We look after people at home whose grip has gone weak, and we build our own loan equipment. I'd like an air-powered grip-assist glove for the right hand: the wearer can still open the hand, but can't hold on to things. It should close all five digits together and hold a full half-litre bottle, 0.5 kg and about 65 mm across, within 5 seconds of the button. It also has to get out of the way when they open the hand.

It runs off the pump box we already have. That has a single line: 1.5 bar to close, 0.45 bar of suction to open, relief at 1.65 bar, 8 L/min, with a series 20 (DN 2.7) quick-coupling socket on its hose. If someone pulls the plug, the glove must let go. Start with a medium hand, size 7.5. The back is arched to about 44 mm radius, and neighbouring fingers sit about 22 mm apart. The digits are 19 mm wide at the base (little finger 16.5, thumb 22), and the tips are about 15.5, 13.5 and 19 mm across. Keep what's worn under 250 g, because these are tired arms. It'll be used in kitchens, so it gets splashed and wiped. Wearers put it on with the other hand alone. Helpers will grab it over the base of the thumb, so allow for a 50 N squeeze there.

We need about 20 a year. I'd like materials and outside work under 400 euros a glove, with any tooling spread over the first year's batch. Our technicians should be able to swap a worn-out finger in the van with hand tools.

**Design reasoning**

**What the bottle asks of each finger**

The bottle weighs 4.9 N. The digits press it against the palm, so friction acts on both sides. At a coefficient of 0.5 the digits must press with 4.9 N in all, about 1 N each. A long finger's lever, from its first bend to the tie at the fingertip, will be about 84 mm. I allow 20 N mm for bending the wearer's own finger, so each one needs roughly 0.10 N m while curled round the bottle.

The pump box gives one pressure on one line, so all five digits share it and the object decides where each one stops. Separate valves would let fingers move alone, but nobody asked for that and it would cost five lines.

For the drive I compare a fibre-wound rubber tube with a row of hollow ribs on a base that can't stretch. The tube needs winding by hand, five times a glove. The ribs need a mould and a core, but no winding: air swells the thin walls between them, they push on each other, and the strip curls. I take the ribs.

Fingers 22 mm apart allow a strip 20 mm wide, and I make it 18 mm high. Inside, a chamber is 16.4 by 14.7 mm, or 241 mm². At 0.15 MPa that pushes with 36 N, centred 8.9 mm above the base: 0.32 N m when straight. Curling stretches the rubber and parts the ribs, so at the grip I count on 0.14 N m for a finger and 0.125 for the shorter thumb, to be measured. The press is then 3 × 120/84 + 120/63 + 105/47.5 = 8.4 N, against the 4.9 N needed.

**A body that swells only where it should**

The actuators are silicone of about Shore A 60. Roof and sides are 1.8 mm. The cross walls are 1.2 mm under the roof, so they swell first, and thicken to 2 mm at the chamber's floor, because a slot that stands open gives them nothing to lean on. A 1.5 mm stay across each chamber ties roof, sides and base together. I estimate that a freely curling chamber balloons at 2.5 bar, 1.5 times the relief setting. The first samples must prove it.

The base is held by a sole of coated polyester cloth, 17 by 0.2 mm. At relief pressure it carries 0.165 × 241 = 40 N, or 12 MPa. A steel strip would also resist being pushed, but it would be an edge to bury over the knuckles.

I could mould the body in two halves and glue them, but the seam would lie in rubber that stretches at every grip. So each body is cast in one piece round a soluble core, which is washed out through the inlet and a 2.4 mm hole at the tip. A glued plug closes that hole.

Cast straight, the actuator would fight the grip and push a resting hand flat. I cast it in the curl of a relaxed hand, 48 to 65 degrees on the fingers and 28 on the thumb, and it returns there when vented. Suction opens it further. The middle finger turns 6.4 degrees a rib, which over 15 mm of height is 1.7 mm, and that is the slot's width under the crowns: the ribs just meet when the finger is straight. The price is that the glove won't flatten a stiff hand.

**Getting the pull into the hand**

A cloth glove would twist at the knuckles, since a finger held straight at relief pressure turns its root with about 0.35 N m. I use a stiff plate on the back of the hand, arched to 45.5 mm inside and lined with 2 mm of closed-cell foam. Three crossbars 6.5 mm thick are joined by 3.5 mm webs, and the straps lie over the webs. Four fingers put 1.4 N m through the palm web. Its arched section has about 180 mm³, which gives 8 MPa across the print's layers. That leaves out the stitch holes and the fatigue of repeated grips, so both must be worked out, and a plate cycled at that load.

At 20 a year an injection mould would eat the budget, so the plate is printed in PETG. It stands on its rear edge, which puts the layers along the thumb's arm. That arm grows to 14 by 8.5 mm and ends 15.5 by 5 mm at the thumb's seat. A 50 N squeeze acts about 10 mm from that end: 500 / 60 = 8 MPa. At the thick part the lever is about 22 mm, for 7 MPa. The 10 by 6.5 mm crossbar behind it is bent both ways, and would see 50 × 21 / 70 + 50 × 17 / 108 = 23 MPa if it took the load alone. PETG takes about twice that along its layers. Still to be added are a twist of 50 × 15 / 98 = 8 MPa and the strap windows' sharp corners beside that bar.

Screws would tear out of silicone, so a stainless bar is cast into each root. Two M2.5 screws clamp flanged brass spacers against it, metal to metal, and the flanges hold the plate. A rubber key at the rear snaps into the seat and finds the place.

The back of a finger grows longer as it closes, so the actuator can't be tied down rigidly. At the first bone a hook-and-loop strap carries a printed saddle, and a button under the sole slides in it: 25 mm on the long fingers, 21 on the little finger, 13 on the thumb. At the tip a rubber band in the last slot holds a slit silicone cap, which spreads the pull and grips the bottle. Saddles, loops and caps come in three sizes for five digits.

Each hand strap has a ring in its short end. The tail goes through and folds back onto itself, so one hand can draw it tight. Cloth tape stitched to the plate would dry slowly, so the straps are coated webbing, with hooks and pile sewn on only where the tail closes. That closure is 3 mm thick, so the grooved silicone grip sewn to the palm strap in mid-palm is 3.5 mm, and the bottle reaches it. In an empty hand the middle finger's actuator meets that grip 16 degrees short of a full fist; round a bottle it doesn't get that far. One strap passes behind the base of the thumb and the other through the fork ahead of it.

**One line to five fingers**

A five-way manifold would make a lump at the wrist and five long tubes. I branch instead: two small Ys on the forearm and two splits on the plate's rear bar, joined by 4 × 2.5 mm polyurethane tube on turned brass barbs. The Ys are resin prints, airtight and without tooling. There is no wire on the hand.

**Building and mending it**

Each actuator is cast round its anchor and inlet, washed out, plugged, bonded to its sole and leak-tested. The straps are threaded and stitched to the plate. Their hook-and-loop and the palm strap's grip are then sewn on, where the straps hang free. Each pair of fingers is pushed onto its tubes and split while everything is free, then keyed to the plate. The thumb follows, then the spacers and screws from below, the pads over them, and the forearm tubes last. To change a finger, the technician peels the pad, undoes two screws, pulls the key out and slips off the tube. A fresh pad goes on afterwards.

**Against the brief**

- **0.5 kg bottle:** to be tested, since torque and friction are estimates. On paper there are 8.4 N of friction against 4.9 N. At a wet coefficient of 0.3 that falls to 5.0 N, which leaves no margin. A wet bottle could drop, so for wet hands the need is missed as yet. The palm strap has a grooved face, whose grooves lie across the way the bottle slips, but the caps need one too: their rubber band stands 0.3 mm proud of them and meets the bottle first. A flat face 0.5 mm proud of the band would strike the palm strap and the next finger's band as the digits close. Cap, band and the room between the fingers have to be worked out together, and the model doesn't have that yet. Before any glove goes out on loan, wet samples with such caps must reach the 0.5 that I count on when dry.
- **5 seconds:** to be tested. I estimate 190 mL of free air for a grip. The pump moves 133 mL/s unloaded and less under pressure, so I expect about 3 s.
- **Opening:** to be tested. Suction pulls with 0.045 × 241 × 8.9 = 97 N mm. Whether that draws the fingers straight depends on the rubber's stiffness, which has to be measured; if it falls short, the rubber must be softer or the cast curl smaller. The thumb keeps 12 degrees in its solid root. With no air the wearer must push each finger open against the rubber's own stiffness.
- **Plug pulled:** met. The plug's bore is open, with no valve, so the line vents and the actuators return to their resting curl.
- **Pump box, relief pressure:** the plug fits its socket. The burst margin is to be tested, and so is life.
- **250 g:** expected, at an estimated 224 g, though I had aimed at 190. That is barely a tenth under, and soles, glue and thread aren't drawn, so the first glove must be weighed. If it's over, the actuators must lose rubber.
- **Medium hand, put on one-handed:** sized for it. Five loops and five caps take patience, so this needs a trial with wearers.
- **50 N at the thumb:** not shown yet. Bending gives about 23 MPa at the worst section, half of what PETG takes, but a sharp corner can double that. The window corners need a radius, and the bar a new sum with twist and notch.
- **Splashes:** partly met. There is nothing electrical on the hand, and the coated straps wipe dry. The hook-and-loop where they close still holds some water. So do the finger loops, but a quarter turn takes them off with their saddles to dry. The strap closures need a fastener that wipes dry, unless you tell me that damp ones will do. Coated webbing is stiffer than cloth tape, so the trial with wearers must be run with it.
- **Finger swap:** met with hand tools, at the cost of a pad.
- **400 euros:** not costed. Printed plate and fittings, cut tape and shared sizes serve it; five different actuator moulds work against it. Before release, materials, outside work and a twentieth of the tooling must be priced and added up.

One more hazard is still open: the seats fan out over the arch, so off the hand neighbouring fingers curl into each other. The glove should be pressurised only when worn. Nothing in the model ensures that: the plate needs a warning, and a free run at relief pressure must show that the fingers survive it.

design.py (build123d, millimetres) builds the pieces and their assembly, and ends with product, the parts list, where each made piece names the folder of its shop programs. Its other words: bodies: what moves as one, the first standing still; joins: how the copies of a body hold; joints: a tree, each at 0 in the pose drawn; flexible: thin and springy; cables: drawn only; order: each copy with the way it comes from, and how far; show: about six seconds of the product at work; stands: false if it is held, hung or bolted down; tube: a soft hose that may be pinched shut; flexes: a piece that bends as the hinge; in_place: wound, tied or threaded where it sits; yearly: how many are made in a year; spec: the ratings, loads, sizes and flows of such a product; drives: what moves each axis; tools: tool points with their payload. Part 1 of 2:

FILE: design.py
"""Five chambered silicone actuators are screwed to a printed plate that is strapped to the back of the hand.
One air line feeds them all through four Y-pieces. Air swells the ribs against each other, a cloth sole
keeps the base from stretching, and each actuator curls the finger under it. Vented, it springs back to the
curl of a relaxed hand, in which it is cast, and suction opens it from there."""
import functools
import math
from typing import NamedTuple

from build123d import *


# ---------------------------------------------------------------- actuators
# x runs along the digit from the root's rear face, z rises from its underside, y lies across it.
WIDTH = 20
HEIGHT = 18
GAP = 1  # between ribs, at the slot's floor
GAP_TOP = 1.7  # under the crowns; it just shuts when the digit is straight
SLOT_FLOOR = 7
CROWN_R = 3
SLOT_R = 0.4
EDGE_R = 1
ROOT_BLEND = 3  # from the root block up into the first rib
BASE = 1.5  # under the chambers
# The strain limiter is a sole of silicone-coated polyester cloth. Fresh silicone bonds it to the underside, from under the anchor to the tip,
# where it slides over the knuckles. It is part of its actuator, and is not drawn
SOLE_T, SOLE_W, SOLE_FROM, SOLE_SHORT = 0.2, 17, 7.5, 1.5
# The sole is cut to the underside as cast, and bonded on with neither of them stretched. It works in tension only:
# the rubber alone sets the shape at rest and brings the actuator back to it
SKIN = 1.8  # roof and sides of a chamber
CROSS_WALL = 1.2  # under the roof; thinner than the skin, so it swells first
CROSS_FOOT = 2  # it thickens to this at the chamber's floor, so that it doesn't balloon where a slot stands wide open
FIRST_EXTRA, END_EXTRA = 1, 1.5  # thicken the first wall and the last, which have no neighbour to lean on
CHAMBER_R = 1
# A stay across the middle of each chamber ties its roof, sides and base together, so that they don't balloon.
# Its bore lies on the floor, in line with the channel, where water drains and no cross wall can be sucked onto it
STAY_T, STAY_BORE, STAY_Z = 1.5, 5, 3.8
AIR_Z = 6  # inlet, feed to the first chamber and flush hole
# The channel from chamber to chamber is nearly as wide as they are, so the air in it pushes too. Its sides are round, so no tear starts there
CHANNEL_W, CHANNEL_H, CHANNEL_Z = 14, 2.8, 3.1  # it lies low, and the thick floor of each slot holds its cross walls' feet
FEED_D = 2.4  # square
FLUSH_D = 2.4  # carries the soluble core's far end, and lets water through to wash it out
PLUG_HEAD_D, PLUG_HEAD_H, PLUG_STEM = 4.5, 1, 2.4
KEY_X = 4  # a mushroom key finds the root's place and keeps its rear end down
KEY_L, KEY_W, KEY_NECK, KEY_BARB, KEY_HEAD = 12, 3.5, 2, 0.8, 1.6
KEY_PLAY, KEY_LEAD = 0.15, 35  # a side; degrees on the head
# The grip lifts the front of each root. A steel anchor, cast into it, takes that to two screws
ANCHOR_X, ANCHOR_Z, ANCHOR_L, ANCHOR_W, ANCHOR_T, ANCHOR_R = 13, 1.6, 17.5, 7.5, 2.5, 2
SCREW_Y = (-5, 5)
SCREW_D, SCREW_L, SCREW_HEAD_D, SCREW_HEAD_H, SCREW_HEX = 2.5, 6, 4.7, 1.4, 1.5  # ISO 7380
TIP_ROOM = 0.3
# Each screw draws a flanged brass spacer hard against the anchor, so its 0.4 N m load metal only.
# The flange holds the plate, and the root is then squeezed by the sole's thickness and no more
SPACER_D, SPACER_BORE, SPACER_FLANGE_D, SPACER_FLANGE_T, SPACER_LEAD = 4, 2.7, 5.5, 0.5, 0.15
SPACER_L = SCREW_L - ANCHOR_T
SPACER_PLAY = 0.15  # a side
SCREW_GRIP = SPACER_L - ANCHOR_Z  # from the seat's face down to the screw's head
LEAD_IN = 0.4
# Two ties hold each actuator to its finger. At the tip a rubber band in the last slot carries a silicone cap, which spreads its pull over
# the fingertip and grips what the hand holds. The cap is slit along its top, so it opens to the finger and can't choke it.
BAND_W, BAND_T, BAND_D = 1.6, 1, 25  # its diameter when free
BAND_ROOM = 1  # widens the last slot, toward the tip
CAP_L, CAP_TAPER, CAP_SLIT, CAP_BEAD, CAP_BEAD_W, CAP_LIP = 16, 0.6, 2, 0.7, 1.2, 0.3
# The finger's back grows longer as it closes. At the tip the band leans. The other tie is a hook-and-loop strap round the finger's first
# bone, stitched to a stiff saddle; a button under the sole runs in the saddle's slot and holds the actuator down
LOOP_W, LOOP_CORNER, LOOP_LAP = 16, 5, 50  # the lap runs down one side, and on by so many degrees
SADDLE_W, SADDLE_DROP, SADDLE_END = 14, 1.5, 1.5  # its top lies so far under the sole
SADDLE_LIP, SADDLE_ROOM, SADDLE_FLOOR = 1.2, 1.6, 0.8  # from its top down
SADDLE_H = SADDLE_LIP + SADDLE_ROOM + SADDLE_FLOOR
BUTTON_FOOT_L, BUTTON_FOOT_W, BUTTON_FOOT_T = 7, 12, 1
BUTTON_D, BUTTON_HEAD_W, BUTTON_HEAD_T = 2.6, 5.6, 1.2  # the head goes through the slot lengthwise, and a quarter turn locks it
SLIDE_PLAY = 0.2  # a side
STITCH_D, STITCH_SINK = 1.6, 0.4  # holes for needle and thread, and the groove that the thread lies in
BUTTON_STITCH, SADDLE_STITCH = (3.4, 8.4), (7, 10)  # pitch along the digit and across it


class Size(NamedTuple):
    """The wearer's digit"""
    width: float  # inside the loop
    height: float  # at its lap; beside that it is one tape deeper
    slip: float  # of the saddle along the sole, from the straight finger to the fist
    cap_bore: float
    cap_d: float  # under the band


SIZES = {"Finger": Size(19, 16.5, 25, 15.5, 18), "Little": Size(16.5, 15, 21, 13.5, 18), "Thumb": Size(22, 18.5, 13, 19, 21.5)}


class Digit(NamedTuple):
    root: float  # length of the plain block
    root_h: float
    ribs: int
    bend: float  # degrees from rib to rib
    seat: tuple  # round the hand, along it, out from its axis; then splay, dip and twist
    finger: tuple  # lean and skew of the wearer's finger joints against the seat
    closes: int = 180
    size: str = "Finger"  # of its loop, saddle and cap
    button_rib: int = 5  # counted from the root
    knuckle: float = 0  # degrees that the root's last KNUCKLE_L turns
    pitch: float = 10.5  # rib to rib, along the underside
    torque: tuple = (0.14, 0.185)  # N m in the slots behind the band at the grip, net of the rubber's own stiffness: at working and at relief pressure

    @property
    def rib(self):
        return self.pitch - GAP


KNUCKLE_L = 5
PIVOT_AT = 0.38  # where the bending axis lies, as a share of the way from root to band
BOSS_D, BOSS_LAP = 8.5, 2  # the thumb's root is a thin foot with its inlet in a round boss, which runs on into the first rib
TAIL_L, TAIL_T, TAIL_W, TAIL_LIFT = 26, 1.5, 12, 24  # that foot runs back into a soft tongue, which lies on the wrist and tapers to this end
TAIL_ROOT_T, TAIL_ROOT_W, TAIL_FLAT = 2.4, 16, 7  # it passes flat under the tube before it lifts
DIGITS = {
    "Index": Digit(18, 11, 10, 5.8, (37.5, -2.5, 52.5, 7.5, -1.5, -12.5), (17, -15)),
    "Middle": Digit(21, 11, 10, 6.4, (11, 2.5, 53, -1.5, 4, -6), (5, -4)),
    "Ring": Digit(18, 11, 10, 6.5, (-12.5, 2, 54, -9.5, 8, 6.5), (-3, 2)),
    "Little": Digit(17, 11, 8, 6, (-33.5, -5, 55, -18.5, 6.5, 13.5), (-14, 11), 165, "Little", 4),
    "Thumb": Digit(22, 5.5, 7, 2.2, (65, -42.5, 41, 47, -22.5, 48), (0, 0), 90, "Thumb", 4, knuckle=12, pitch=9.5, torque=(0.125, 0.165)),
}
FINGERS = ("Index", "Middle", "Ring", "Little")

# ---------------------------------------------------------------- hand plate, pad, straps
# x runs along the hand from the finger roots, z rises from its back, y points to the thumb's side.
HAND = Pos(-13, 71, 64.5) * Rot(0, 0, -7) * Rot(0, 8, 0) * Rot(90, 0, 0)
PLATE_IN, PLATE_OUT = 45.5, 52
PLATE_REAR = -52
BAR, WINDOW = 10, 14
WRIST_X = PLATE_REAR + BAR + WINDOW / 2
PALM_X = WRIST_X + WINDOW + BAR
# outline: along the hand, degrees round it
PLATE_PLAN = [(PLATE_REAR, -31), (-43, -38), (-27, -42), (5, -44), (8, -30), (16, -20), (20, 0), (21, 19), (14, 31), (13, 46), (-12, 46), (-33, 42), (-45, 37), (PLATE_REAR, 28)]
PLAN_R = 3
RIM_R = 0.8  # on every edge that a hand meets
PLATE_FRONT = 26
WEB = 3.5  # lies under each strap, which is stitched to it, and carries the fingers' moments across the print's layers
WEB_STITCH_D, WEB_STITCH_PITCH, WEB_STITCH_AT = 2, 7, (-18, -10, 10, 18)  # holes in pairs, at degrees round the hand
WRIST_WEB, PALM_WEB = (-25, 25), (-25, 42)  # degrees round the hand
RAIL_AT = 29.5  # degrees to the inner edge of the side rails
STRAP_PLAY = 0.3
SEAT_T, SEAT_RIM = 4, 1.5  # the flat seat under each root
RECESS = 10  # under each key's head and spacer's flange, out through the plate's underside
NOTCH_Y, NOTCH_W = 4.5, 4  # opens the recess of the little finger's key into the palm strap's slot, and leaves no feather edge between them
# The middle bar runs on round the hand as a stiff arm to the thumb's seat. That lies over the thumb's base joint, and stands still as the thumb swings.
THUMB_ARM = ((31, BAR, PLATE_OUT - PLATE_IN), (39, 11, 7.5), (48, 14, 8.5))  # degrees round the hand, width, thickness
THUMB_ARM_W, THUMB_SEAT_T = 15.5, 5  # at the seat
ARM_SINK = 0.2  # the arm starts so far inside the bar's faces
PAD_T = 2  # the pad lines the whole plate, seats and screw heads too
PAD_PLAN = [(PLATE_REAR + 1, -29), (-43, -36), (-27, -40), (7, -42), (14, -33), (20, -21), (22, 0), (22, 19), (15, 29), (14, 44), (-13, 44), (-26, 38), (-28, 27), (PLATE_REAR + 1, 25)]
THUMB_PAD_L, THUMB_PAD_W = 18, 18
TAPE = 1  # straps, loops, and each half of the straps' hook-and-loop
STRAP_W = WINDOW - 1
STRAP_R = PLATE_IN + WEB
LAP_STEP = TAPE + 0.04  # from the inner layer to the outer one
EASE = 1.2  # straight between two curves of a band
# Each strap holds a ring in its short end, at the little finger's edge. Its tail comes round the hand, through the ring and back
# onto itself, so one hand draws it tight and it closes beside the palm
RING_WIRE, RING_PITCH = 2, 7
RING_DROP, EDGE_CURVE_R, HEEL_R, HEEL_DROP = 5.5, 8, 13, 4.5
SHORT_LAP = 30  # degrees round the edge
# The straps are polyester webbing with a TPU coat, which wipes dry. Hook-and-loop is sewn on only where they close:
# hooks inside the tail, and under them a pile that runs on into the palm, for a tighter tail
PATCH_W, HOOK_TURN, PILE_ON = 12, 85, 10
PALM_GRIP_L, PALM_GRIP_W, PALM_GRIP_T = 25, 11, 3.5  # a grooved face for the bottle, thicker than the closed tail beside it
GROOVE_W, GROOVE_D, GROOVE_PITCH = 1, 0.8, 2.5  # they lie across the way a bottle slips, and lead water off


class Strap(NamedTuple):
    x: float
    edge: float  # degrees round the hand to where it leaves the arch, at the little finger's edge
    top: float  # and at the thumb's
    top_r: float
    low: tuple  # y, z and radius of its curve into the palm
    sweep: tuple  # along the hand, over the top curve, the side and the low curve; the run across the palm takes it back
    back: float = 0  # along the hand, from the rail at the little finger's edge to the ring


# The straps part on the thumb's side: one passes behind the thumb's base, and one through the fork ahead of it
STRAPS = {
    "Wrist": Strap(WRIST_X, -47, 27, 11, (12, 10, 11), (-9, -11, -1), -6),
    "Palm": Strap(PALM_X, -50, 55, 12, (29, 14, 11), (11, 6, 3)),
}

# ---------------------------------------------------------------- air tree
TUBE_D, TUBE_BORE = 4, 2.5
AIR_D = 1.5  # through barbs and Y-pieces
BARB_D, BARB_CREST, BARB_TIP, BARB_TOOTH = 2.7, 3.2, 2.3, 2.2
BARB_OUT, BARB_IN = 10, 3.5  # outside and inside its socket
BARB_SHOWS = 4
BARB_LEAD = 0.3
GLUE_GAP = 0.3  # across a socket or slot, for epoxy
# Each inlet barb is primed and cast into its root, which two flanges lock it in
INLET_OUT, INLET_IN, INLET_SHANK = 7, 8, 3.2
FLANGE_D, FLANGE_T, FLANGE_AT = 5.5, 1, 3
COLLAR_D, COLLAR_H = 4.4, 1


class Wye(NamedTuple):
    stem_d: float
    stem: float
    arm_d: float
    arm: float
    spread: float  # degrees to each side


FOREARM_Y = Wye(7, 4.2, 5.6, 8, 24)
PLATE_Y = Wye(6, 4.5, 5.6, 8.5, 26)
CROTCH_SINK = 0.1  # a web fills the fork of each forearm Y to within this of its arms
SPLIT_LIFT = 3.3  # of a plate split's axis over the rear bar
PEG_X, PEG_L, PEG_W, PEG_H, FOOT_L, FOOT_W = 5.3, 4, 3.2, 3, 8, 5
SPLITS = ((19, -53.5, 5), (-20, -52.5, 1))  # round the hand, along it, splay
FIRST_Y = Pos(-168, 34, 92) * Rot(0, 1, 0) * Rot(65, 0, 0)
SECOND_Y = Pos(-119, 36, 98) * Rot(0, 3, 0) * Rot(35, 0, 0)
THUMB_VIA = [(-84, 47.5, 104.5)]
COUPLING = Pos(-240, 43, 87) * Rot(0, 0, -5) * Rot(0, 83, 0)
# Plug of a series 20 quick coupling (DN 2.7), radius and height from its collar's face; the latching groove's sizes are approximate
PLUG_PROFILE = [(3.5, 0), (3.5, -4), (2.5, -4), (2.5, -7), (1.9, -7.6), (1.9, -9), (2.5, -9.6), (2.5, -11), (2, -11.5), (2, -15), (1.35, -15), (1.35, -2)]

TWINE, KNOT_D, TIE_BITE = 0.6, 1.4, 0.1  # a tie holds the tube on the stem of each forearm Y and of the upper split; it is soft, as it lies on the arm
TIE_AT = BARB_OUT - BARB_TOOTH - TWINE
TIES = ((0, -115), (3, -45), (6, 0))  # which barb, and the way its knot points

WORK_BAR, RELIEF_BAR = 1.5, 1.65  # in silicone of Shore A 60 a chamber balloons at 2.5 when it curls freely

DOWN = (Align.CENTER, Align.CENTER, Align.MAX)
UP = (Align.CENTER, Align.CENTER, Align.MIN)


# ================================================================ actuators
def spine(d):
    """The underside as (length, turn) runs: flat root, knuckle, ribbed arc."""
    ribbed = (d.ribs - 1) * d.pitch + d.rib + END_EXTRA
    root = [(d.root - KNUCKLE_L, 0), (KNUCKLE_L, d.knuckle)] if d.knuckle else [(d.root, 0)]
    return root + [(ribbed, d.bend * ribbed / d.pitch)]


def length(d):
    return sum(run for run, _ in spine(d))


def curl(d):
    return sum(turn for _, turn in spine(d))


def walk(d, s, z=0):
    """x, z and slope of the point z above the underside, s along it."""
    px = pz = slope = 0
    runs = spine(d)
    for i, (run, turn) in enumerate(runs):
        step = s if i == len(runs) - 1 else min(s, run)
        half = math.radians(turn * step / run) / 2
        chord = step * math.sin(half) / half if half else step
        px, pz = px + chord * math.cos(slope + half), pz - chord * math.sin(slope + half)
        slope, s = slope + 2 * half, s - step
    return px + z * math.sin(slope), pz + z * math.cos(slope), math.degrees(slope)


def station(d, s, z=0):
    x, z, slope = walk(d, s, z)
    return Pos(x, 0, z) * Rot(0, slope, 0)


def side_station(d, s, z=0):
    x, z, slope = walk(d, s, z)
    return Location((x, z), -slope)


def rib_stations(d):
    return [d.root + d.rib / 2 + i * d.pitch for i in range(d.ribs)]


def slot_stations(d):
    return [s + d.pitch / 2 for s in rib_stations(d)[:-1]]


def layer(d, start, end, low, high):
    """Side view of a layer that follows the underside."""
    breaks = [sum(run for run, _ in spine(d)[:i]) for i in range(1, len(spine(d)))]
    marks = [start, *(s for s in breaks if start < s < end), end]
    with BuildSketch() as view:
        with BuildLine():
            for z in (low, high):
                for a, b in zip(marks, marks[1:]):
                    p, m, q = (walk(d, s, z) for s in (a, (a + b) / 2, b))
                    if abs(q[2] - p[2]) < 1e-6:
                        Line(p[:2], q[:2])
                    else:
                        ThreePointArc(p[:2], m[:2], q[:2])
            for s in (start, end):
                Line(walk(d, s, low)[:2], walk(d, s, high)[:2])
        make_face()
    return view.sketch


def half_gap(z):
    return (GAP + (GAP_TOP - GAP) * (z - SLOT_FLOOR) / (HEIGHT - CROWN_R - SLOT_FLOOR)) / 2


def slot_shape(wider):
    low, top = SLOT_FLOOR, HEIGHT + 1
    with BuildSketch() as slot:
        Polygon((-half_gap(low), low), (half_gap(low) + wider, low), (half_gap(top) + wider, top), (-half_gap(top), top), align=None)
        fillet(slot.vertices().group_by(Axis.Y)[0], SLOT_R)
    return slot.sketch


def chamber_shape(d, shorter, inset):
    """Side view of a chamber, whose cross walls follow the slots. It is shorter at its rear."""
    half, low, top = math.radians(d.bend) / 2, BASE + inset, HEIGHT - SKIN - inset
    wall = lambda z: CROSS_FOOT + (CROSS_WALL - CROSS_FOOT) * (z - BASE) / (HEIGHT - SKIN - BASE)
    reach = lambda z: (d.pitch / (2 * half) + z) * math.tan(half) - half_gap(z) - wall(z) - inset
    with BuildSketch() as chamber:
        Polygon((shorter - reach(low), low), (reach(low), low), (reach(top), top), (shorter - reach(top), top), align=None)
        fillet(chamber.vertices(), CHAMBER_R - inset)
    return chamber.sketch


def near(vertices, points, reach):
    return [v for v in vertices if any(math.dist((v.X, v.Y), p[:2]) < reach for p in points)]


def side_view(d):
    tip, slots = length(d), slot_stations(d)
    with BuildSketch() as side:
        add(layer(d, 0, d.root, 0, d.root_h))
        add(layer(d, d.root, tip, 0, HEIGHT))
        for s in slots:
            with Locations(side_station(d, s)):
                add(slot_shape(BAND_ROOM if s == slots[-1] else 0), mode=Mode.SUBTRACT)
        fillet(near(side.vertices(), [walk(d, s, HEIGHT) for s in (d.root, *slots, tip)], d.rib / 4), CROWN_R)
        fillet(near(side.vertices(), [walk(d, d.root, d.root_h)], 0.1), ROOT_BLEND)
        fillet(near(side.vertices(), [walk(d, 0), walk(d, 0, d.root_h), walk(d, tip)], 0.1), EDGE_R + 0.2)
    return side.sketch


@functools.cache
def air_room(d, prints=0, inset=0):
    """Feed, channel, chambers and flush hole. With prints it is the soluble core that the mould holds, and with an inset that core's hollow."""
    ribs = rib_stations(d)
    shorter = {ribs[0]: FIRST_EXTRA, ribs[-1]: BAND_ROOM}
    with BuildPart() as room:
        with BuildSketch(Plane.XZ):
            for s in ribs:
                with Locations(side_station(d, s)):
                    add(chamber_shape(d, shorter.get(s, 0), inset))
        extrude(amount=WIDTH / 2 - SKIN - inset, both=True)
        with BuildLine(Plane.XZ):
            ThreePointArc(*(walk(d, s, CHANNEL_Z)[:2] for s in (ribs[0] + 1, ribs[1], ribs[-1] + 1)))
        with BuildSketch(Plane(station(d, ribs[0] + 1, CHANNEL_Z) * Plane.YZ.location)):
            SlotOverall(CHANNEL_W - 2 * inset, CHANNEL_H - 2 * inset)
        sweep()
        with BuildSketch(Plane.XZ):
            add(layer(d, INLET_IN, ribs[0], AIR_Z - FEED_D / 2 + inset, AIR_Z + FEED_D / 2 - inset))
        extrude(amount=FEED_D / 2 - inset, both=True)
        with Locations(plug_place(d) * Pos(0, 0, prints)):
            Cylinder(FLUSH_D / 2 - inset, d.rib / 2 + prints, align=DOWN)
            if not inset:
                Cylinder(PLUG_HEAD_D / 2, PLUG_HEAD_H + prints, align=DOWN)
        # a stay across each chamber
        with BuildSketch(*[Plane(station(d, s, STAY_Z) * Pos(shorter.get(s, 0) / 2, 0) * Plane.YZ.location) for s in ribs]):
            Rectangle(WIDTH, 2 * HEIGHT)
            Circle(STAY_BORE / 2 - inset, mode=Mode.SUBTRACT)
        extrude(amount=STAY_T / 2 + inset, both=True, mode=Mode.SUBTRACT)
    return room.part


def plug_place(d):
    return station(d, length(d), AIR_Z) * Rot(0, 90, 0)


INLET = Pos(0, 0, AIR_Z) * Rot(0, -90, 0)


def anchor(tapped):
    with BuildPart() as bar:
        with BuildSketch():
            RectangleRounded(ANCHOR_W, ANCHOR_L, ANCHOR_R)
            if tapped:
                with Locations(*[(0, y) for y in SCREW_Y]):
                    Circle(SCREW_D / 2, mode=Mode.SUBTRACT)
        extrude(amount=ANCHOR_T)
    return bar.part


def make_anchor():
    return anchor(True)


@functools.cache
def anchor_room():
    """The anchor, the spacers' holes and room for the screws' tips."""
    with BuildPart() as room:
        with Locations((ANCHOR_X, 0, ANCHOR_Z)):
            add(anchor(False))
        with Locations(*[(ANCHOR_X, y, ANCHOR_Z) for y in SCREW_Y]):
            Cylinder(SPACER_D / 2 + SPACER_PLAY, ANCHOR_Z, align=DOWN)
            Cylinder(SCREW_D / 2, ANCHOR_T + TIP_ROOM, align=UP)
    return room.part


def make_screw():
    with BuildPart() as screw:
        with BuildSketch(Plane.XZ):
            with BuildLine():
                rim, crown = (SCREW_HEAD_D / 2, 0.2), (0.65 * SCREW_HEX, SCREW_HEAD_H)
                Polyline(crown, (0, SCREW_HEAD_H), (0, -SCREW_L), (SCREW_D / 2 - LEAD_IN, -SCREW_L), (SCREW_D / 2, LEAD_IN - SCREW_L), (SCREW_D / 2, 0), (SCREW_HEAD_D / 2, 0), rim)
                RadiusArc(crown, rim, SCREW_D)
            make_face()
        revolve(axis=Axis.Z)
        with BuildSketch(Plane.XY.offset(SCREW_HEAD_H)):
            RegularPolygon(SCREW_HEX / 2, 6, major_radius=False)
        extrude(amount=-0.7 * SCREW_HEAD_H, mode=Mode.SUBTRACT)
    return screw.part


def spacer_profile():
    """Radius and height, from the end that meets the anchor to the flange's face."""
    shank = SPACER_L - SPACER_FLANGE_T
    return [(SPACER_D / 2 - SPACER_LEAD, 0), (SPACER_D / 2, SPACER_LEAD), (SPACER_D / 2, shank), (SPACER_FLANGE_D / 2, shank), (SPACER_FLANGE_D / 2, SPACER_L)]


def make_spacer():
    return turned(spacer_profile(), SPACER_BORE)


TAIL_RISE = (TAIL_L - TAIL_FLAT) * math.tan(math.radians(TAIL_LIFT))


def tongue():
    with BuildPart() as tail:
        with BuildSketch(Plane.XZ) as side:
            Polygon((KEY_X, 0), (KEY_X, TAIL_ROOT_T), (-TAIL_FLAT, TAIL_ROOT_T), (-TAIL_L, TAIL_RISE + TAIL_T), (-TAIL_L, TAIL_RISE), (-TAIL_FLAT, 0), align=None)
            fillet(side.vertices().group_by(Axis.X)[1], TAIL_ROOT_W)
        extrude(amount=WIDTH / 2, both=True)
        with BuildSketch() as plan:
            edge = [(KEY_X, TAIL_ROOT_W / 2), (-TAIL_L, TAIL_W / 2)]
            Polygon(*edge, *[(x, -y) for x, y in edge[::-1]], align=None)
            fillet(plan.vertices().group_by(Axis.X)[0], TAIL_W / 3)
        extrude(amount=HEIGHT, both=True, mode=Mode.INTERSECT)
    return tail.part


def actuator(d):
    with BuildPart() as body:
        with BuildSketch(Plane.XZ):
            add(side_view(d))
        extrude(amount=WIDTH / 2, both=True)
        fillet(body.faces().filter_by(Axis.Y).edges(), EDGE_R)
        # inlet boss and tongue on a low root
        if d.root_h < AIR_Z:
            with BuildSketch(Plane.YZ):
                with Locations((0, AIR_Z)):
                    Circle(BOSS_D / 2)
                    Rectangle(BOSS_D, BOSS_D / 2, align=(Align.CENTER, Align.MAX))
            extrude(amount=d.root + BOSS_LAP)
            add(tongue())
        # key that snaps into the plate
        with BuildSketch(Plane((KEY_X, 0, 1))):
            SlotOverall(KEY_L, KEY_W, rotation=90)
        extrude(amount=-KEY_NECK - 1)
        with BuildSketch(Plane((KEY_X, 0, -KEY_NECK))):
            SlotOverall(KEY_L + 2 * KEY_BARB, KEY_W + 2 * KEY_BARB, rotation=90)
        extrude(amount=-KEY_HEAD, taper=KEY_LEAD)
        add(air_room(d), mode=Mode.SUBTRACT)
        add(INLET * turned(inlet_profile(), 0), mode=Mode.SUBTRACT)
        add(anchor_room(), mode=Mode.SUBTRACT)
    return body.part


def make_index_actuator():
    return actuator(DIGITS["Index"])


def make_middle_actuator():
    return actuator(DIGITS["Middle"])


def make_ring_actuator():
    return actuator(DIGITS["Ring"])


def make_little_actuator():
    return actuator(DIGITS["Little"])


def make_thumb_actuator():
    return actuator(DIGITS["Thumb"])


def make_tip_plug():
    with BuildPart() as plug:
        Cylinder(PLUG_HEAD_D / 2, PLUG_HEAD_H, align=DOWN)
        Cylinder(FLUSH_D / 2, PLUG_HEAD_H + PLUG_STEM, align=DOWN)
        chamfer(plug.edges().sort_by(Axis.Z)[0], BARB_LEAD)
    return plug.part


# ================================================================ ties to the fingers
def band_place(d):
    return station(d, slot_stations(d)[-1]) * Pos(BAND_ROOM / 2, 0)


def cap_drop(size):
    return SIZES[size].cap_d / 2 + CAP_BEAD


def cap_place(d):
    return band_place(d) * Pos(0, 0, -cap_drop(d.size)) * Rot(0, 90, 0)


def rubber_band(size):
    """Over the slot's floor, down the actuator's sides and round the cap. It is stretched 3% on a finger and 14% on the thumb."""
    radius, centre = SIZES[size].cap_d / 2, Vector(0, -cap_drop(size))
    top = Vector(WIDTH / 2, SLOT_FLOOR)
    corners = [top, Vector(WIDTH / 2, 0)] if radius < WIDTH / 2 else [top]
    reach = corners[-1] - centre
    leaves = centre + reach.normalized().rotate(Axis.Z, -math.degrees(math.acos(radius / reach.length))) * radius
    right = [(p.X, p.Y) for p in (*corners, leaves)]
    left = [(-y, z) for y, z in right]
    with BuildPart() as band:
        with BuildSketch(Plane.YZ) as ring:
            with BuildLine():
                Polyline(*left[::-1], *right)
                ThreePointArc(right[-1], (0, centre.Y - radius), left[-1])
            make_face()
            fillet(near(ring.vertices(), right[:-1] + left[:-1], 0.1), EDGE_R)
            inside = ring.sketch_local
            offset(amount=BAND_T)
            add(inside, mode=Mode.SUBTRACT)
        extrude(amount=BAND_W / 2, both=True)
    return band.part


def make_finger_band():
    return rubber_band("Finger")


def make_thumb_band():
    return rubber_band("Thumb")


def cap(size):
    """A sleeve that narrows toward the fingertip, along z. The band lies between two beads."""
    bore, seat, groove = SIZES[size].cap_bore / 2, SIZES[size].cap_d / 2, BAND_W / 2 + SLIDE_PLAY
    bead = [(seat, groove), (seat + CAP_BEAD, groove), (seat + CAP_BEAD, groove + CAP_BEAD_W), (seat, groove + CAP_BEAD_W + CAP_BEAD)]
    wall = (SIZES["Finger"].cap_d - SIZES["Finger"].cap_bore) / 2
    with BuildPart() as sleeve:
        with BuildSketch(Plane.XZ) as section:
            tip = [(bore - CAP_TAPER + wall, CAP_L / 2), (bore - CAP_TAPER, CAP_L / 2)]
            mouth = [(bore + CAP_TAPER, -CAP_L / 2), (bore + CAP_TAPER / 2 + wall, -CAP_L / 2)]
            Polygon(*bead, *tip, *mouth, *[(r, -z) for r, z in bead[::-1]], align=None)
            fillet(near(section.vertices(), [tip[0], mouth[0]], 0.1), CAP_LIP)
        revolve(axis=Axis.Z)
        Box(2 * seat, CAP_SLIT, 2 * CAP_L, align=(Align.MAX, Align.CENTER, Align.CENTER), mode=Mode.SUBTRACT)
    return sleeve.part


def make_finger_cap():
    return cap("Finger")


def make_little_cap():
    return cap("Little")


def make_thumb_cap():
    return cap("Thumb")


def button_station(d):
    return rib_stations(d)[d.button_rib - 1]


def saddle_place(d):
    """Under a straight finger's actuator the button stands at the slot's front end, and in a fist at its rear end."""
    return station(d, button_station(d) + SIZES[d.size].slip * (curl(d) / d.closes - 0.5), -SADDLE_DROP)


def loop_place(d):
    """Each lap lies on the side away from the ring finger."""
    return saddle_place(d) * Pos(0, 0, -SADDLE_H) * Rot(0, 0, 180 if d.size == "Little" else 0)


def make_button():
    neck = SADDLE_DROP + SADDLE_LIP + SLIDE_PLAY
    with BuildPart() as button:
        with BuildSketch():
            RectangleRounded(BUTTON_FOOT_L, BUTTON_FOOT_W, EDGE_R)
            with GridLocations(*BUTTON_STITCH, 2, 2):
                Circle(STITCH_D / 2, mode=Mode.SUBTRACT)
        extrude(amount=-BUTTON_FOOT_T)
        Cylinder(BUTTON_D / 2, neck, align=DOWN)
        with BuildSketch(Plane.XY.offset(-neck)):
            SlotOverall(BUTTON_HEAD_W, BUTTON_D, rotation=90)
        extrude(amount=-BUTTON_HEAD_T)
        chamfer(button.faces().sort_by(Axis.Z)[0].edges(), BARB_LEAD)
    return button.part


def saddle(size):
    slip, slot, room = SIZES[size].slip, BUTTON_D + 2 * SLIDE_PLAY, BUTTON_HEAD_W + 2 * SLIDE_PLAY
    with BuildPart() as shoe:
        with BuildSketch():
            RectangleRounded(slip + slot + 2 * SADDLE_END, SADDLE_W, SADDLE_W / 3)
        extrude(amount=-SADDLE_H)
        chamfer(shoe.faces().filter_by(Axis.Z).edges(), LEAD_IN)
        # the slot for the button's neck, and the room for its head
        with BuildSketch():
            SlotCenterToCenter(slip, slot)
        extrude(amount=-SADDLE_LIP, mode=Mode.SUBTRACT)
        with BuildSketch(Plane.XY.offset(-SADDLE_LIP)):
            RectangleRounded(slip + slot, room, BUTTON_D / 2)
        extrude(amount=-SADDLE_ROOM, mode=Mode.SUBTRACT)
        # the loop's stitches
        with GridLocations(*SADDLE_STITCH, 2, 2):
            Hole(STITCH_D / 2)
        with BuildSketch():
            with GridLocations(0, SADDLE_STITCH[1], 1, 2):
                Rectangle(SADDLE_STITCH[0], STITCH_D / 2)
        extrude(amount=-STITCH_SINK, mode=Mode.SUBTRACT)
    return shoe.part


def make_finger_saddle():
    return saddle("Finger")


def make_little_saddle():
    return saddle("Little")


def make_thumb_saddle():
    return saddle("Thumb")


# ================================================================ hand plate
def round_hand(angle, x, radius):
    return Rot(-angle, 0, 0) * Pos(x, 0, radius)


def seat(d):
    angle, x, radius, splay, dip, twist = d.seat
    return round_hand(angle, x, radius) * Rot(0, 0, splay) * Rot(0, dip, 0) * Rot(-twist, 0, 0)


def split_seat(angle, x, splay):
    return round_hand(angle, x, PLATE_OUT + SPLIT_LIFT) * Rot(0, 0, splay)


def arch(x, width, inner, outer, start, end):
    """A sector of the hand's arch, centred on x."""
    with BuildPart() as sector:
        with BuildSketch(Plane(Rot(-end, 0, 0) * Plane.XZ.location)):
            with Locations((x, (inner + outer) / 2)):
                Rectangle(width, outer - inner)
        revolve(axis=Axis.X, revolution_arc=end - start)
    return sector.part


def flat_root(d):
    return spine(d)[0][0]


def seat_slab(d, depth):
    with BuildPart() as slab:
        with BuildSketch(Plane(seat(d) * Pos((flat_root(d) - SEAT_RIM) / 2, 0))):
            RectangleRounded(flat_root(d) + SEAT_RIM, WIDTH - EDGE_R, PLAN_R / 2)
        extrude(amount=-depth)
        fillet(slab.faces().sort_by(Axis(seat(d)))[0].edges(), EDGE_R)
    return slab.part


def outline(plan):
    """Cuts a plan, in mm along the hand and degrees round it, square to the arch."""
    with BuildPart() as wedge:
        for z in (PLATE_IN / 2, PLATE_OUT + 1):
            with BuildSketch(Plane.XY.offset(z)) as section:
                Polygon(*[(x, z * math.tan(math.radians(angle))) for x, angle in plan], align=None)
                fillet(section.vertices(), PLAN_R)
        loft(ruled=True)
    return wedge.part


def lining(plan, inner, outer):
    with BuildPart() as shell:
        add(arch((PLATE_REAR + PLATE_FRONT) / 2, PLATE_FRONT - PLATE_REAR + 2, inner, outer, -60, 60))
        add(outline(plan), mode=Mode.INTERSECT)
    return shell.part


def make_hand_plate():
    thumb, bar_front = DIGITS["Thumb"], PALM_X - WINDOW / 2
    with BuildPart() as plate:
        add(lining(PLATE_PLAN, PLATE_IN, PLATE_OUT))
        fillet([edge for face in plate.faces().sort_by(SortBy.AREA)[-2:] for edge in face.edges()], RIM_R)
        # a flat seat for each finger's root; its underside follows the arch
        with Locations(*[seat(DIGITS[name]) * Pos(-SEAT_RIM / 3, 0) for name in FINGERS]):
            Box(PLATE_FRONT + BAR, WIDTH + SEAT_RIM, HEIGHT, align=(Align.MIN, Align.CENTER, Align.MIN), mode=Mode.SUBTRACT)
        for name in FINGERS:
            add(seat_slab(DIGITS[name], 2 * SEAT_T))
        add(arch(0, 3 * PLATE_FRONT, PLATE_IN / 2, PLATE_IN, -60, 60), mode=Mode.SUBTRACT)
        # two windows: each strap runs over a web and under the rails
        strap_top = STRAP_R + TAPE + STRAP_PLAY
        for x, (web_from, web_to), top in ((WRIST_X, WRIST_WEB, RAIL_AT), (PALM_X, PALM_WEB, 80)):
            add(arch(x, WINDOW, STRAP_R, PLATE_OUT + 1, -RAIL_AT, top), mode=Mode.SUBTRACT)
            add(arch(x, WINDOW, PLATE_IN - SEAT_T, strap_top, -80, web_from), mode=Mode.SUBTRACT)
            add(arch(x, WINDOW, PLATE_IN - SEAT_T, strap_top, web_to, 80), mode=Mode.SUBTRACT)
        # under the rails the wrist strap turns back
        for start, end in ((-80, 2 - RAIL_AT), (WRIST_WEB[1], 80)):
            add(arch(WRIST_X - BAR, WINDOW + BAR, PLATE_IN - SEAT_T, strap_top, start, end), mode=Mode.SUBTRACT)
        with Locations(*[round_hand(angle, x + side * WEB_STITCH_PITCH / 2, PLATE_IN) for x in (WRIST_X, PALM_X) for side in (-1, 1) for angle in WEB_STITCH_AT]):
            Cylinder(WEB_STITCH_D / 2, 4 * WEB, mode=Mode.SUBTRACT)
        # the thumb's seat, and the twisted arm that carries it
        for angle, width, thickness in THUMB_ARM:
            with BuildSketch(Plane(round_hand(angle, bar_front - width / 2, PLATE_IN + (thickness + ARM_SINK) / 2) * Rot(-90, 0, 0))):
                RectangleRounded(width - ARM_SINK, thickness - 2 * ARM_SINK, RIM_R)
        with BuildSketch(Plane(seat(thumb) * Pos((flat_root(thumb) - SEAT_RIM) / 2, EDGE_R - WIDTH / 2, -THUMB_SEAT_T / 2) * Rot(-90, 0, 0))):
            RectangleRounded(THUMB_ARM_W, THUMB_SEAT_T - ARM_SINK, RIM_R)
        loft(ruled=True)
        add(seat_slab(thumb, THUMB_SEAT_T))
        # a key hole and two sunk holes for the spacers in each seat
        with Locations(*[seat(d) * Pos(KEY_X, 0) for d in DIGITS.values()]):
            add(key_hole(), mode=Mode.SUBTRACT)
        with Locations(*[seat(d) * Pos(ANCHOR_X, y, SPACER_FLANGE_T - SCREW_GRIP) for d in DIGITS.values() for y in SCREW_Y]):
            Cylinder(SPACER_D / 2 + SPACER_PLAY, SPACER_L, align=UP, mode=Mode.SUBTRACT)
            Cylinder(SPACER_FLANGE_D / 2 + SPACER_PLAY, RECESS, align=DOWN, mode=Mode.SUBTRACT)
        with Locations(seat(DIGITS["Little"]) * Pos(KEY_X, NOTCH_Y, -KEY_NECK - KEY_HEAD)):
            Box(KEY_X + SEAT_RIM / 3, NOTCH_W, RECESS, align=(Align.MAX, Align.CENTER, Align.MAX), mode=Mode.SUBTRACT)
        # a slot with a lead-in for each split's peg
        for place in SPLITS:
            with BuildSketch(Plane(split_seat(*place) * Pos(PEG_X, 0))):
                SlotOverall(PEG_L + GLUE_GAP, PEG_W + GLUE_GAP)
            extrude(amount=-SPLIT_LIFT - 3 * PEG_H, mode=Mode.SUBTRACT)
            with BuildSketch(Plane(split_seat(*place) * Pos(PEG_X, 0, LEAD_IN - SPLIT_LIFT))):
                SlotOverall(PEG_L + GLUE_GAP + 4 * LEAD_IN, PEG_W + GLUE_GAP + 4 * LEAD_IN)
            extrude(amount=-3 * LEAD_IN, taper=45, mode=Mode.SUBTRACT)
    return plate.part


@functools.cache
def key_hole():
    """Slot with a lead-in on top, and a recess underneath for the key's head."""
    with BuildPart() as hole:
        with BuildSketch():
            SlotOverall(KEY_L + 2 * KEY_PLAY, KEY_W + 2 * KEY_PLAY, rotation=90)
        extrude(amount=-KEY_NECK)
        with BuildSketch(Plane.XY.offset(LEAD_IN)):
            SlotOverall(KEY_L + 2 * KEY_PLAY + 4 * LEAD_IN, KEY_W + 2 * KEY_PLAY + 4 * LEAD_IN, rotation=90)
        extrude(amount=-3 * LEAD_IN, taper=45)
        with BuildSketch(Plane.XY.offset(-KEY_NECK)):
            SlotOverall(KEY_L + 2 * (KEY_BARB + LEAD_IN), KEY_W + 2 * (KEY_BARB + LEAD_IN), rotation=90)
        extrude(amount=-RECESS)
    return hole.part


def make_pad():
    return lining(PAD_PLAN, PLATE_IN - PAD_T, PLATE_IN)


def make_thumb_pad():
    with BuildPart() as pad:
        with BuildSketch():
            RectangleRounded(THUMB_PAD_L, THUMB_PAD_W, PLAN_R)
        extrude(amount=PAD_T)
    return pad.part


# ================================================================ straps and loops
class Band(NamedTuple):
    """A strip seen edge-on: its middle starts at (y, z, x), heads off, and runs straight and curved in turn."""
    start: tuple
    heading: float
    runs: list  # (length, degrees to the left, shift along the hand)
    width: float


def curve(radius, turn, shift=0):
    return radius * math.radians(abs(turn)), turn, shift


def on_arch(angle, radius):
    """Centre of a curve that leaves the arch at this angle."""
    return Vector(0, math.hypot(STRAP_R + TAPE / 2 - radius, EASE)).rotate(Axis.Z, -angle)


FOLD_R = (RING_WIRE + LAP_STEP) / 2
CLOSE_STEP = 2 * FOLD_R  # from a strap to its closed tail; hooks and pile fill the room that the ring's wire leaves


def ring_centre(s):
    return on_arch(s.edge, EDGE_CURVE_R) - Vector(EDGE_CURVE_R + FOLD_R, RING_DROP + RING_PITCH / 2)


def heel_centre(s):
    return ring_centre(s) + Vector(HEEL_R + FOLD_R, -HEEL_DROP - RING_PITCH / 2)


def strap_band(s):
    """From the tail's end through the ring, across the palm, round the thumb's side, over the plate, and round the ring again."""
    edge, bar = on_arch(s.edge, EDGE_CURVE_R), Vector(0, RING_PITCH / 2)
    heel = heel_centre(s)
    # centre and radius of each curve; those that turn right are negative
    curves = [(heel, -HEEL_R - CLOSE_STEP), (ring_centre(s) - bar, -FOLD_R), (heel, HEEL_R), (Vector(s.low[:2]), s.low[2]), (on_arch(s.top, s.top_r), s.top_r),
              (Vector(), STRAP_R + TAPE / 2), (edge, EDGE_CURVE_R), (ring_centre(s) + bar, -FOLD_R), (edge, -EDGE_CURVE_R - LAP_STEP)]
    straights, headings = [], []
    for (a, ra), (b, rb) in zip(curves, curves[1:]):
        straights.append(math.sqrt((b - a).length ** 2 - (rb - ra) ** 2))
        headings.append(math.degrees(math.atan2((b - a).Y, (b - a).X) - math.asin((rb - ra) / (b - a).length)))
    headings = [headings[2] + 180, *headings, headings[-1] - SHORT_LAP]
    top, side, low = s.sweep
    curve_shift, straight_shift = {3: -low, 4: -top}, {2: top + side + low - s.back, 3: -side}
    runs = [(EASE, 0, 0)]
    for i, ((_, radius), straight) in enumerate(zip(curves, [*straights, EASE])):
        turn = (headings[i + 1] - headings[i]) % math.copysign(360, radius)
        if radius > STRAP_R and s.back:
            under_rail = -s.edge - RAIL_AT
            runs += [curve(radius, turn - under_rail), curve(radius, under_rail, s.back)]
        else:
            runs.append(curve(abs(radius), turn, curve_shift.get(i, 0)))
        runs.append((straight, 0, straight_shift.get(i, 0)))
    first = heel + Vector(-EASE, HEEL_R + CLOSE_STEP).rotate(Axis.Z, headings[0])
    return Band((first.X, first.Y, s.back), headings[0], runs, STRAP_W)


def loop_band(size):
    """A D under the saddle. It starts beside the finger, runs over and round it, and its tail closes on its start, as tight as the wearer likes."""
    s = SIZES[size]
    radius, corner = (s.width + TAPE) / 2, curve(LOOP_CORNER + TAPE / 2, 90)
    side, tucked = s.height - s.width / 2 - LOOP_CORNER, radius - STRAP_PLAY
    over = [(side, 0, 0), corner, (s.width - 2 * LOOP_CORNER, 0, 0), corner, (side + LAP_STEP + EASE, 0, 0)]
    under = [curve(radius - EASE, 90), (EASE, 0, 0), curve(radius + LAP_STEP, 90), (side + EASE, 0, 0)]
    runs = [(EASE, 0, 0), curve(tucked, LOOP_LAP), *over, *under]
    first = Vector(STRAP_PLAY, s.width / 2 - s.height - TAPE) + Vector(tucked, -EASE).rotate(Axis.Z, -LOOP_LAP)
    return Band((first.X, first.Y, 0), 90 - LOOP_LAP, runs, LOOP_W)


def along_run(run, share=1):
    size, turn, shift = run
    if not turn:
        return Pos(size * share, 0, shift * share)
    radius = size / math.radians(turn)
    return Pos(0, radius, shift * share) * Rot(0, 0, turn * share) * Pos(0, -radius)


def strip(b):
    here = Plane.YZ.location * Pos(*b.start) * Rot(0, 0, b.heading)
    with BuildPart() as tape:
        for run in b.runs:
            size, turn, shift = run
            steps = (6 if turn else 1) if shift else 0
            for i in range(steps + 1):
                with BuildSketch(Plane(here * along_run(run, i / max(steps, 1)) * Plane.YZ.location)):
                    Rectangle(TAPE, b.width)
            if shift:
                loft()
            elif turn:
                revolve(axis=Axis(here * Pos(0, size / math.radians(turn)) * Rot(0 if turn > 0 else 180, 0, 0)), revolution_arc=abs(turn))
            else:
                extrude(amount=size)
            here = here * along_run(run)
    return tape.part


def make_wrist_strap():
    return strip(strap_band(STRAPS["Wrist"]))


def make_palm_strap():
    return strip(strap_band(STRAPS["Palm"]))


def pile_band(s):
    """On the strap's outer face, round the heel and on into the palm."""
    heel, radius = heel_centre(s), HEEL_R + TAPE
    (_, turn, _), (across, _, shift) = strap_band(s).runs[5:7]
    return Band((heel.X - radius, heel.Y, s.back), -90, [curve(radius, turn), (PILE_ON, 0, shift * PILE_ON / across)], PATCH_W)


def make_wrist_pile():
    return strip(pile_band(STRAPS["Wrist"]))


def make_palm_pile():
    return strip(pile_band(STRAPS["Palm"]))


def make_hook_patch():
    """On the tail's inner face, round the heel's centre."""
    radius = HEEL_R + CLOSE_STEP - TAPE
    return strip(Band((-radius, 0, 0), -90, [curve(radius, HOOK_TURN)], PATCH_W))


def palm_grip_place():
    """On the palm strap's outer face, halfway across the palm; z points out of the hand."""
    tape = strap_band(STRAPS["Palm"])
    here = Plane.YZ.location * Pos(*tape.start) * Rot(0, 0, tape.heading)
    for run in tape.runs[:6]:
        here = here * along_run(run)
    across, _, shift = tape.runs[6]
    return here * along_run(tape.runs[6], 0.5) * Pos(0, -TAPE / 2) * Rot(90, 0, 0) * Rot(0, 0, math.degrees(math.atan2(shift, across)))


def make_palm_grip():
    with BuildPart() as grip:
        with BuildSketch():
            RectangleRounded(PALM_GRIP_L, PALM_GRIP_W, EDGE_R / 2)
        extrude(amount=PALM_GRIP_T)
        count = int(PALM_GRIP_L / GROOVE_PITCH)
        with Locations(*[((i - (count - 1) / 2) * GROOVE_PITCH, 0, PALM_GRIP_T) for i in range(count)]):
            Box(GROOVE_W, 2 * PALM_GRIP_W, 2 * GROOVE_D, mode=Mode.SUBTRACT)
    return grip.part


def make_strap_ring():
    with BuildPart() as ring:
        with BuildSketch(Plane.XZ):
            RectangleRounded(WINDOW + 2 * RING_WIRE, RING_PITCH + RING_WIRE, RING_WIRE + 0.5)
            RectangleRounded(WINDOW, RING_PITCH - RING_WIRE, 0.5, mode=Mode.SUBTRACT)
        extrude(amount=RING_WIRE / 2, both=True)
        fillet(ring.faces().filter_by(Axis.Y).edges(), RING_WIRE / 2 - 0.02)
    return ring.part


def make_finger_loop():
    return strip(loop_band("Finger"))


def make_little_loop():
    return strip(loop_band("Little"))


def make_thumb_loop():
    return strip(loop_band("Thumb"))


# ================================================================ air tree
def ports(y):
    """Stem, left arm, right arm; z points out of each mouth."""
    return [Pos(-y.stem, 0) * Rot(0, -90, 0), *(Rot(0, 0, way * y.spread) * Pos(y.arm, 0) * Rot(0, 90, 0) for way in (1, -1))]

def wye(y, footed):
    stem, *arms = ports(y)
    socket = (BARB_D + GLUE_GAP) / 2
    with BuildPart() as body:
        with BuildSketch() as half:
            with Locations((-y.stem, 0)):
                Rectangle(y.stem + y.stem_d / 2, y.stem_d / 2, align=Align.MIN)
            fillet(half.vertices().group_by(Axis.X)[-1].sort_by(Axis.Y)[-1], y.stem_d / 2 - 0.2)
        revolve(axis=Axis.X)
        with Locations(*arms):
            Cone(y.stem_d / 2 - 0.15, y.arm_d / 2, y.arm, align=DOWN)
        if footed:
            with BuildSketch(Plane((PEG_X - 1, 0, 0))):
                SlotOverall(FOOT_L, FOOT_W)
            extrude(amount=-SPLIT_LIFT)
            with BuildSketch(Plane((PEG_X, 0, -SPLIT_LIFT))):
                SlotOverall(PEG_L, PEG_W)
            extrude(amount=-PEG_H)
            chamfer(body.faces().sort_by(Axis.Z)[0].edges(), BARB_LEAD)
        else:
            with BuildSketch():
                Polygon((0, 0), *[(arm.position.X - CROTCH_SINK, arm.position.Y) for arm in arms[::-1]], align=None)
            extrude(amount=y.arm_d / 2 - CROTCH_SINK, both=True)
        Sphere(AIR_D / 2 + 0.1, mode=Mode.SUBTRACT)
        for port, run in zip((stem, *arms), (y.stem, y.arm, y.arm)):
            with Locations(port):
                Cylinder(AIR_D / 2, run, align=DOWN, mode=Mode.SUBTRACT)
                Cylinder(socket, BARB_IN, align=DOWN, mode=Mode.SUBTRACT)
                Cone(socket, socket + BARB_LEAD, BARB_LEAD, align=DOWN, mode=Mode.SUBTRACT)
    return body.part


def make_forearm_y():
    return wye(FOREARM_Y, False)


def make_plate_split():
    return wye(PLATE_Y, True)


def tail_profile(out):
    """Radius and height of a hose tail for 4 x 2.5 tube: two teeth, from its neck to its tip."""
    back, front = out - 2 * BARB_TOOTH, out - BARB_TOOTH
    return [(BARB_D / 2, back), (BARB_CREST / 2, back), (BARB_D / 2, front), (BARB_CREST / 2, front), (BARB_TIP / 2, out)]


def barb_profile():
    return [(BARB_D / 2 - BARB_LEAD, -BARB_IN), (BARB_D / 2, -BARB_IN + BARB_LEAD), *tail_profile(BARB_OUT)]


def inlet_profile():
    flanges = [(r, z) for low in (-INLET_IN, -FLANGE_AT - FLANGE_T) for r, z in ((INLET_SHANK / 2, low), (FLANGE_D / 2, low), (FLANGE_D / 2, low + FLANGE_T), (INLET_SHANK / 2, low + FLANGE_T))]
    return [*flanges[1:], (INLET_SHANK / 2, -COLLAR_H), (COLLAR_D / 2, -COLLAR_H), (COLLAR_D / 2, 0), (BARB_D / 2, 0), *tail_profile(INLET_OUT)]


def turned(outside, bore=AIR_D):
    with BuildPart() as piece:
        with BuildSketch(Plane.XZ):
            Polygon(*outside, (bore / 2, outside[-1][1]), (bore / 2, outside[0][1]), align=None)
        revolve(axis=Axis.Z)
    return piece.part


def make_barb():
    return turned(barb_profile())


def make_inlet_barb():
    return turned(inlet_profile())


def make_coupling_plug():
    with BuildPart() as plug:
        with BuildSketch(Plane.XZ):
            Polygon((AIR_D / 2, -1), (AIR_D / 2, INLET_OUT), *tail_profile(INLET_OUT)[::-1], (BARB_D / 2, 0), *PLUG_PROFILE, align=None)
        revolve(axis=Axis.Z)
    return plug.part


ROOTS = {name: HAND * seat(d) for name, d in DIGITS.items()}
INLETS = {name: root * INLET for name, root in ROOTS.items()}
SCREWS = [root * Pos(ANCHOR_X, y, -SCREW_GRIP) * Rot(180, 0, 0) for root in ROOTS.values() for y in SCREW_Y]
BUTTONS = {name: ROOTS[name] * station(d, button_station(d)) for name, d in DIGITS.items()}
SADDLES = {name: ROOTS[name] * saddle_place(d) for name, d in DIGITS.items()}
LOOPS = {name: ROOTS[name] * loop_place(d) for name, d in DIGITS.items()}
BANDS = {name: ROOTS[name] * band_place(d) for name, d in DIGITS.items()}
CAPS = {name: ROOTS[name] * cap_place(d) for name, d in DIGITS.items()}
RINGS = [HAND * Pos(s.x + s.back, ring_centre(s).X, ring_centre(s).Y) for s in STRAPS.values()]
HOOKS = [HAND * Pos(s.x + s.back, heel_centre(s).X, heel_centre(s).Y) for s in STRAPS.values()]
PALM_GRIP = HAND * Pos(PALM_X, 0, 0) * palm_grip_place()
THUMB_PAD = ROOTS["Thumb"] * Pos(THUMB_PAD_L / 2 - EDGE_R, 0, -THUMB_SEAT_T - PAD_T)
UPPER_SPLIT, LOWER_SPLIT = (HAND * split_seat(*place) for place in SPLITS)
WYES = {"Forearm Y-1": (FIRST_Y, FOREARM_Y), "Forearm Y-2": (SECOND_Y, FOREARM_Y), "Plate split-1": (UPPER_SPLIT, PLATE_Y), "Plate split-2": (LOWER_SPLIT, PLATE_Y)}
BARBS = [place * port for place, y in WYES.values() for port in ports(y)]


class End(NamedTuple):
    copy: str
    place: Location
    bare: float  # of the barb, left in view
    out: float  # length of the barb


def on_barb(n, bare=BARB_SHOWS):
    return End(f"Barb-{n}", BARBS[n - 1], bare, BARB_OUT)


def on_inlet(name):
    return End(f"Inlet barb-{list(DIGITS).index(name) + 1}", INLETS[name], 0, INLET_OUT)


TUBES = {
    "Supply tube": (on_barb(1), End("Coupling plug-1", COUPLING, 0, INLET_OUT), []),
    "Bridge tube": (on_barb(2), on_barb(4), []),
    "Outer link tube": (on_barb(3), on_barb(10, 0), []),
    "Thumb tube": (on_barb(5), on_inlet("Thumb"), THUMB_VIA),
    "Inner link tube": (on_barb(6), on_barb(7, 2), []),
    "Index tube": (on_barb(8, 0), on_inlet("Index"), []),
    "Middle tube": (on_barb(9, 0), on_inlet("Middle"), []),
    "Ring tube": (on_barb(11, 0), on_inlet("Ring"), []),
    "Little tube": (on_barb(12, 0), on_inlet("Little"), []),
}


def point(place, x=0, y=0, z=0):
    return (place * Pos(x, y, z)).position


def way(place, x=0, y=0, z=1):
    return point(place, x, y, z) - place.position


def tube_start(name):
    first = TUBES[name][0]
    return first.place * Pos(0, 0, first.bare)


def tube_path(name):
    """Straight over each barb, and free between them; from the tube's own first end."""
    a, b, via = TUBES[name]
    home = tube_start(name).inverse()
    near_end, far_end = home * a.place, home * b.place
    with BuildLine() as path:
        Line(point(near_end, z=a.bare), point(near_end, z=a.out))
        Spline(point(near_end, z=a.out), *(point(home, *p) for p in via), point(far_end, z=b.out), tangents=(way(near_end), -way(far_end)))
        Line(point(far_end, z=b.out), point(far_end, z=b.bare))
    return path.wire()


def make_tube(name):
    """A cut length of air tube, as it lies on the arm."""
    with BuildPart() as tube:
        with BuildSketch():
            Circle(TUBE_D / 2)
            Circle(TUBE_BORE / 2, mode=Mode.SUBTRACT)
        sweep(path=tube_path(name))
    return tube.part


def make_twine_tie():
    ring = (TUBE_D + TWINE) / 2 - TIE_BITE
    with BuildPart() as tie:
        Torus(ring, TWINE / 2)
        with Locations((0, -(TUBE_D + KNOT_D) / 2 + TIE_BITE / 2)):
            Sphere(KNOT_D / 2)
    return tie.part


if __name__ == "__main__":
    barb, inlet, plug, loop = make_barb(), make_inlet_barb(), make_tip_plug(), make_finger_loop()
    forearm_y, plate_split, tie = make_forearm_y(), make_plate_split(), make_twine_tie()
    steel, screw, spacer, ring, hook = make_anchor(), make_screw(), make_spacer(), make_strap_ring(), make_hook_patch()
    button, finger_saddle, finger_cap, finger_band = make_button(), make_finger_saddle(), make_finger_cap(), make_finger_band()
    assembly = Compound(children=[
        HAND * make_hand_plate(),  # Hand plate-1
        HAND * make_pad(),  # Pad-1
        THUMB_PAD * make_thumb_pad(),  # Thumb pad-1
        HAND * Pos(WRIST_X, 0, 0) * make_wrist_strap(),  # Wrist strap-1
        HAND * Pos(PALM_X, 0, 0) * make_palm_strap(),  # Palm strap-1
        *[place * ring for place in RINGS],  # Strap ring
        HAND * Pos(WRIST_X, 0, 0) * make_wrist_pile(),  # Wrist pile-1
        HAND * Pos(PALM_X, 0, 0) * make_palm_pile(),  # Palm pile-1
        *[place * hook for place in HOOKS],  # Hook patch
        PALM_GRIP * make_palm_grip(),  # Palm grip-1
        ROOTS["Index"] * make_index_actuator(),  # Index actuator-1
        ROOTS["Middle"] * make_middle_actuator(),  # Middle actuator-1
        ROOTS["Ring"] * make_ring_actuator(),  # Ring actuator-1
        ROOTS["Little"] * make_little_actuator(),  # Little actuator-1
        ROOTS["Thumb"] * make_thumb_actuator(),  # Thumb actuator-1
        *[root * Pos(ANCHOR_X, 0, ANCHOR_Z) * steel for root in ROOTS.values()],  # Anchor
        *[place * Pos(0, 0, -SPACER_L) * spacer for place in SCREWS],  # Spacer
        *[place * screw for place in SCREWS],  # Screw
        *[INLETS[name] * inlet for name in DIGITS],  # Inlet barb
        *[ROOTS[name] * plug_place(d) * plug for name, d in DIGITS.items()],  # Tip plug
        *[place * button for place in BUTTONS.values()],  # Button
        *[SADDLES[name] * finger_saddle for name in FINGERS[:3]],  # Finger saddle
        SADDLES["Little"] * make_little_saddle(),  # Little saddle-1
        SADDLES["Thumb"] * make_thumb_saddle(),  # Thumb saddle-1
        *[LOOPS[name] * loop for name in FINGERS[:3]],  # Finger loop
        LOOPS["Little"] * make_little_loop(),  # Little loop-1
        LOOPS["Thumb"] * make_thumb_loop(),  # Thumb loop-1
        *[CAPS[name] * finger_cap for name in FINGERS[:3]],  # Finger cap
        CAPS["Little"] * make_little_cap(),  # Little cap-1
        CAPS["Thumb"] * make_thumb_cap(),  # Thumb cap-1
        *[BANDS[name] * finger_band for name in FINGERS],  # Finger band
        BANDS["Thumb"] * make_thumb_band(),  # Thumb band-1
        *[place * forearm_y for place in (FIRST_Y, SECOND_Y)],  # Forearm Y
        *[place * plate_split for place in (UPPER_SPLIT, LOWER_SPLIT)],  # Plate split
        *[place * barb for place in BARBS],  # Barb
        COUPLING * make_coupling_plug(),  # Coupling plug-1
        tube_start("Supply tube") * make_tube("Supply tube"),  # Supply tube-1
        tube_start("Bridge tube") * make_tube("Bridge tube"),  # Bridge tube-1
        tube_start("Outer link tube") * make_tube("Outer link tube"),  # Outer link tube-1
        tube_start("Thumb tube") * make_tube("Thumb tube"),  # Thumb tube-1
        tube_start("Inner link tube") * make_tube("Inner link tube"),  # Inner link tube-1
        tube_start("Index tube") * make_tube("Index tube"),  # Index tube-1
        tube_start("Middle tube") * make_tube("Middle tube"),  # Middle tube-1
        tube_start("Ring tube") * make_tube("Ring tube"),  # Ring tube-1
        tube_start("Little tube") * make_tube("Little tube"),  # Little tube-1
        *[BARBS[n] * Pos(0, 0, TIE_AT) * Rot(0, 0, turn) * tie for n, turn in TIES],  # Twine tie
    ])


def listed(v):
    return [round(c, 3) for c in v]


def put(copy, place, z=1, travel=15):
    return {"put": [copy], "from": listed(way(place, z=z)), "travel": travel}


def wye_group(name):
    first = 3 * list(WYES).index(name)
    return {"group": name[:-2] + name[-1], "steps": [{"put": [name]}, *(put(f"Barb-{n + 1}", BARBS[n]) for n in range(first, first + 3))]}


def sized(kind, d, n):
    return f"Finger {kind}-{n}" if d.size == "Finger" else f"{d.size} {kind}-1"


def band_copy(d, n):
    return "Thumb band-1" if d.size == "Thumb" else f"Finger band-{n}"


def digit_group(name, d, n):
    return {"group": name, "steps": [
        {"put": [f"Anchor-{n}", f"Inlet barb-{n}"]},
        {"put": [f"{name} actuator-1"], "in_place": "poured"},
        put(f"Tip plug-{n}", ROOTS[name] * plug_place(d)),
        put(f"Button-{n}", BUTTONS[name], -1),  # it is sewn to the sole, and comes with that in the bonding tray
        {"group": f"{name} saddle with loop", "steps": [{"put": [sized("saddle", d, n)]}, put(sized("loop", d, n), SADDLES[name], -1)]},
        {**put(f"@{name} saddle with loop", BUTTONS[name], -1), "turn": {"at": listed(point(BUTTONS[name])), "axis": listed(way(BUTTONS[name])), "angle": 90}},
        put(sized("cap", d, n), BANDS[name], -1),
        {"put": [band_copy(d, n)], "in_place": "wound"},
        *([put("Thumb tube-1", INLETS[name])] if name == "Thumb" else [])]}
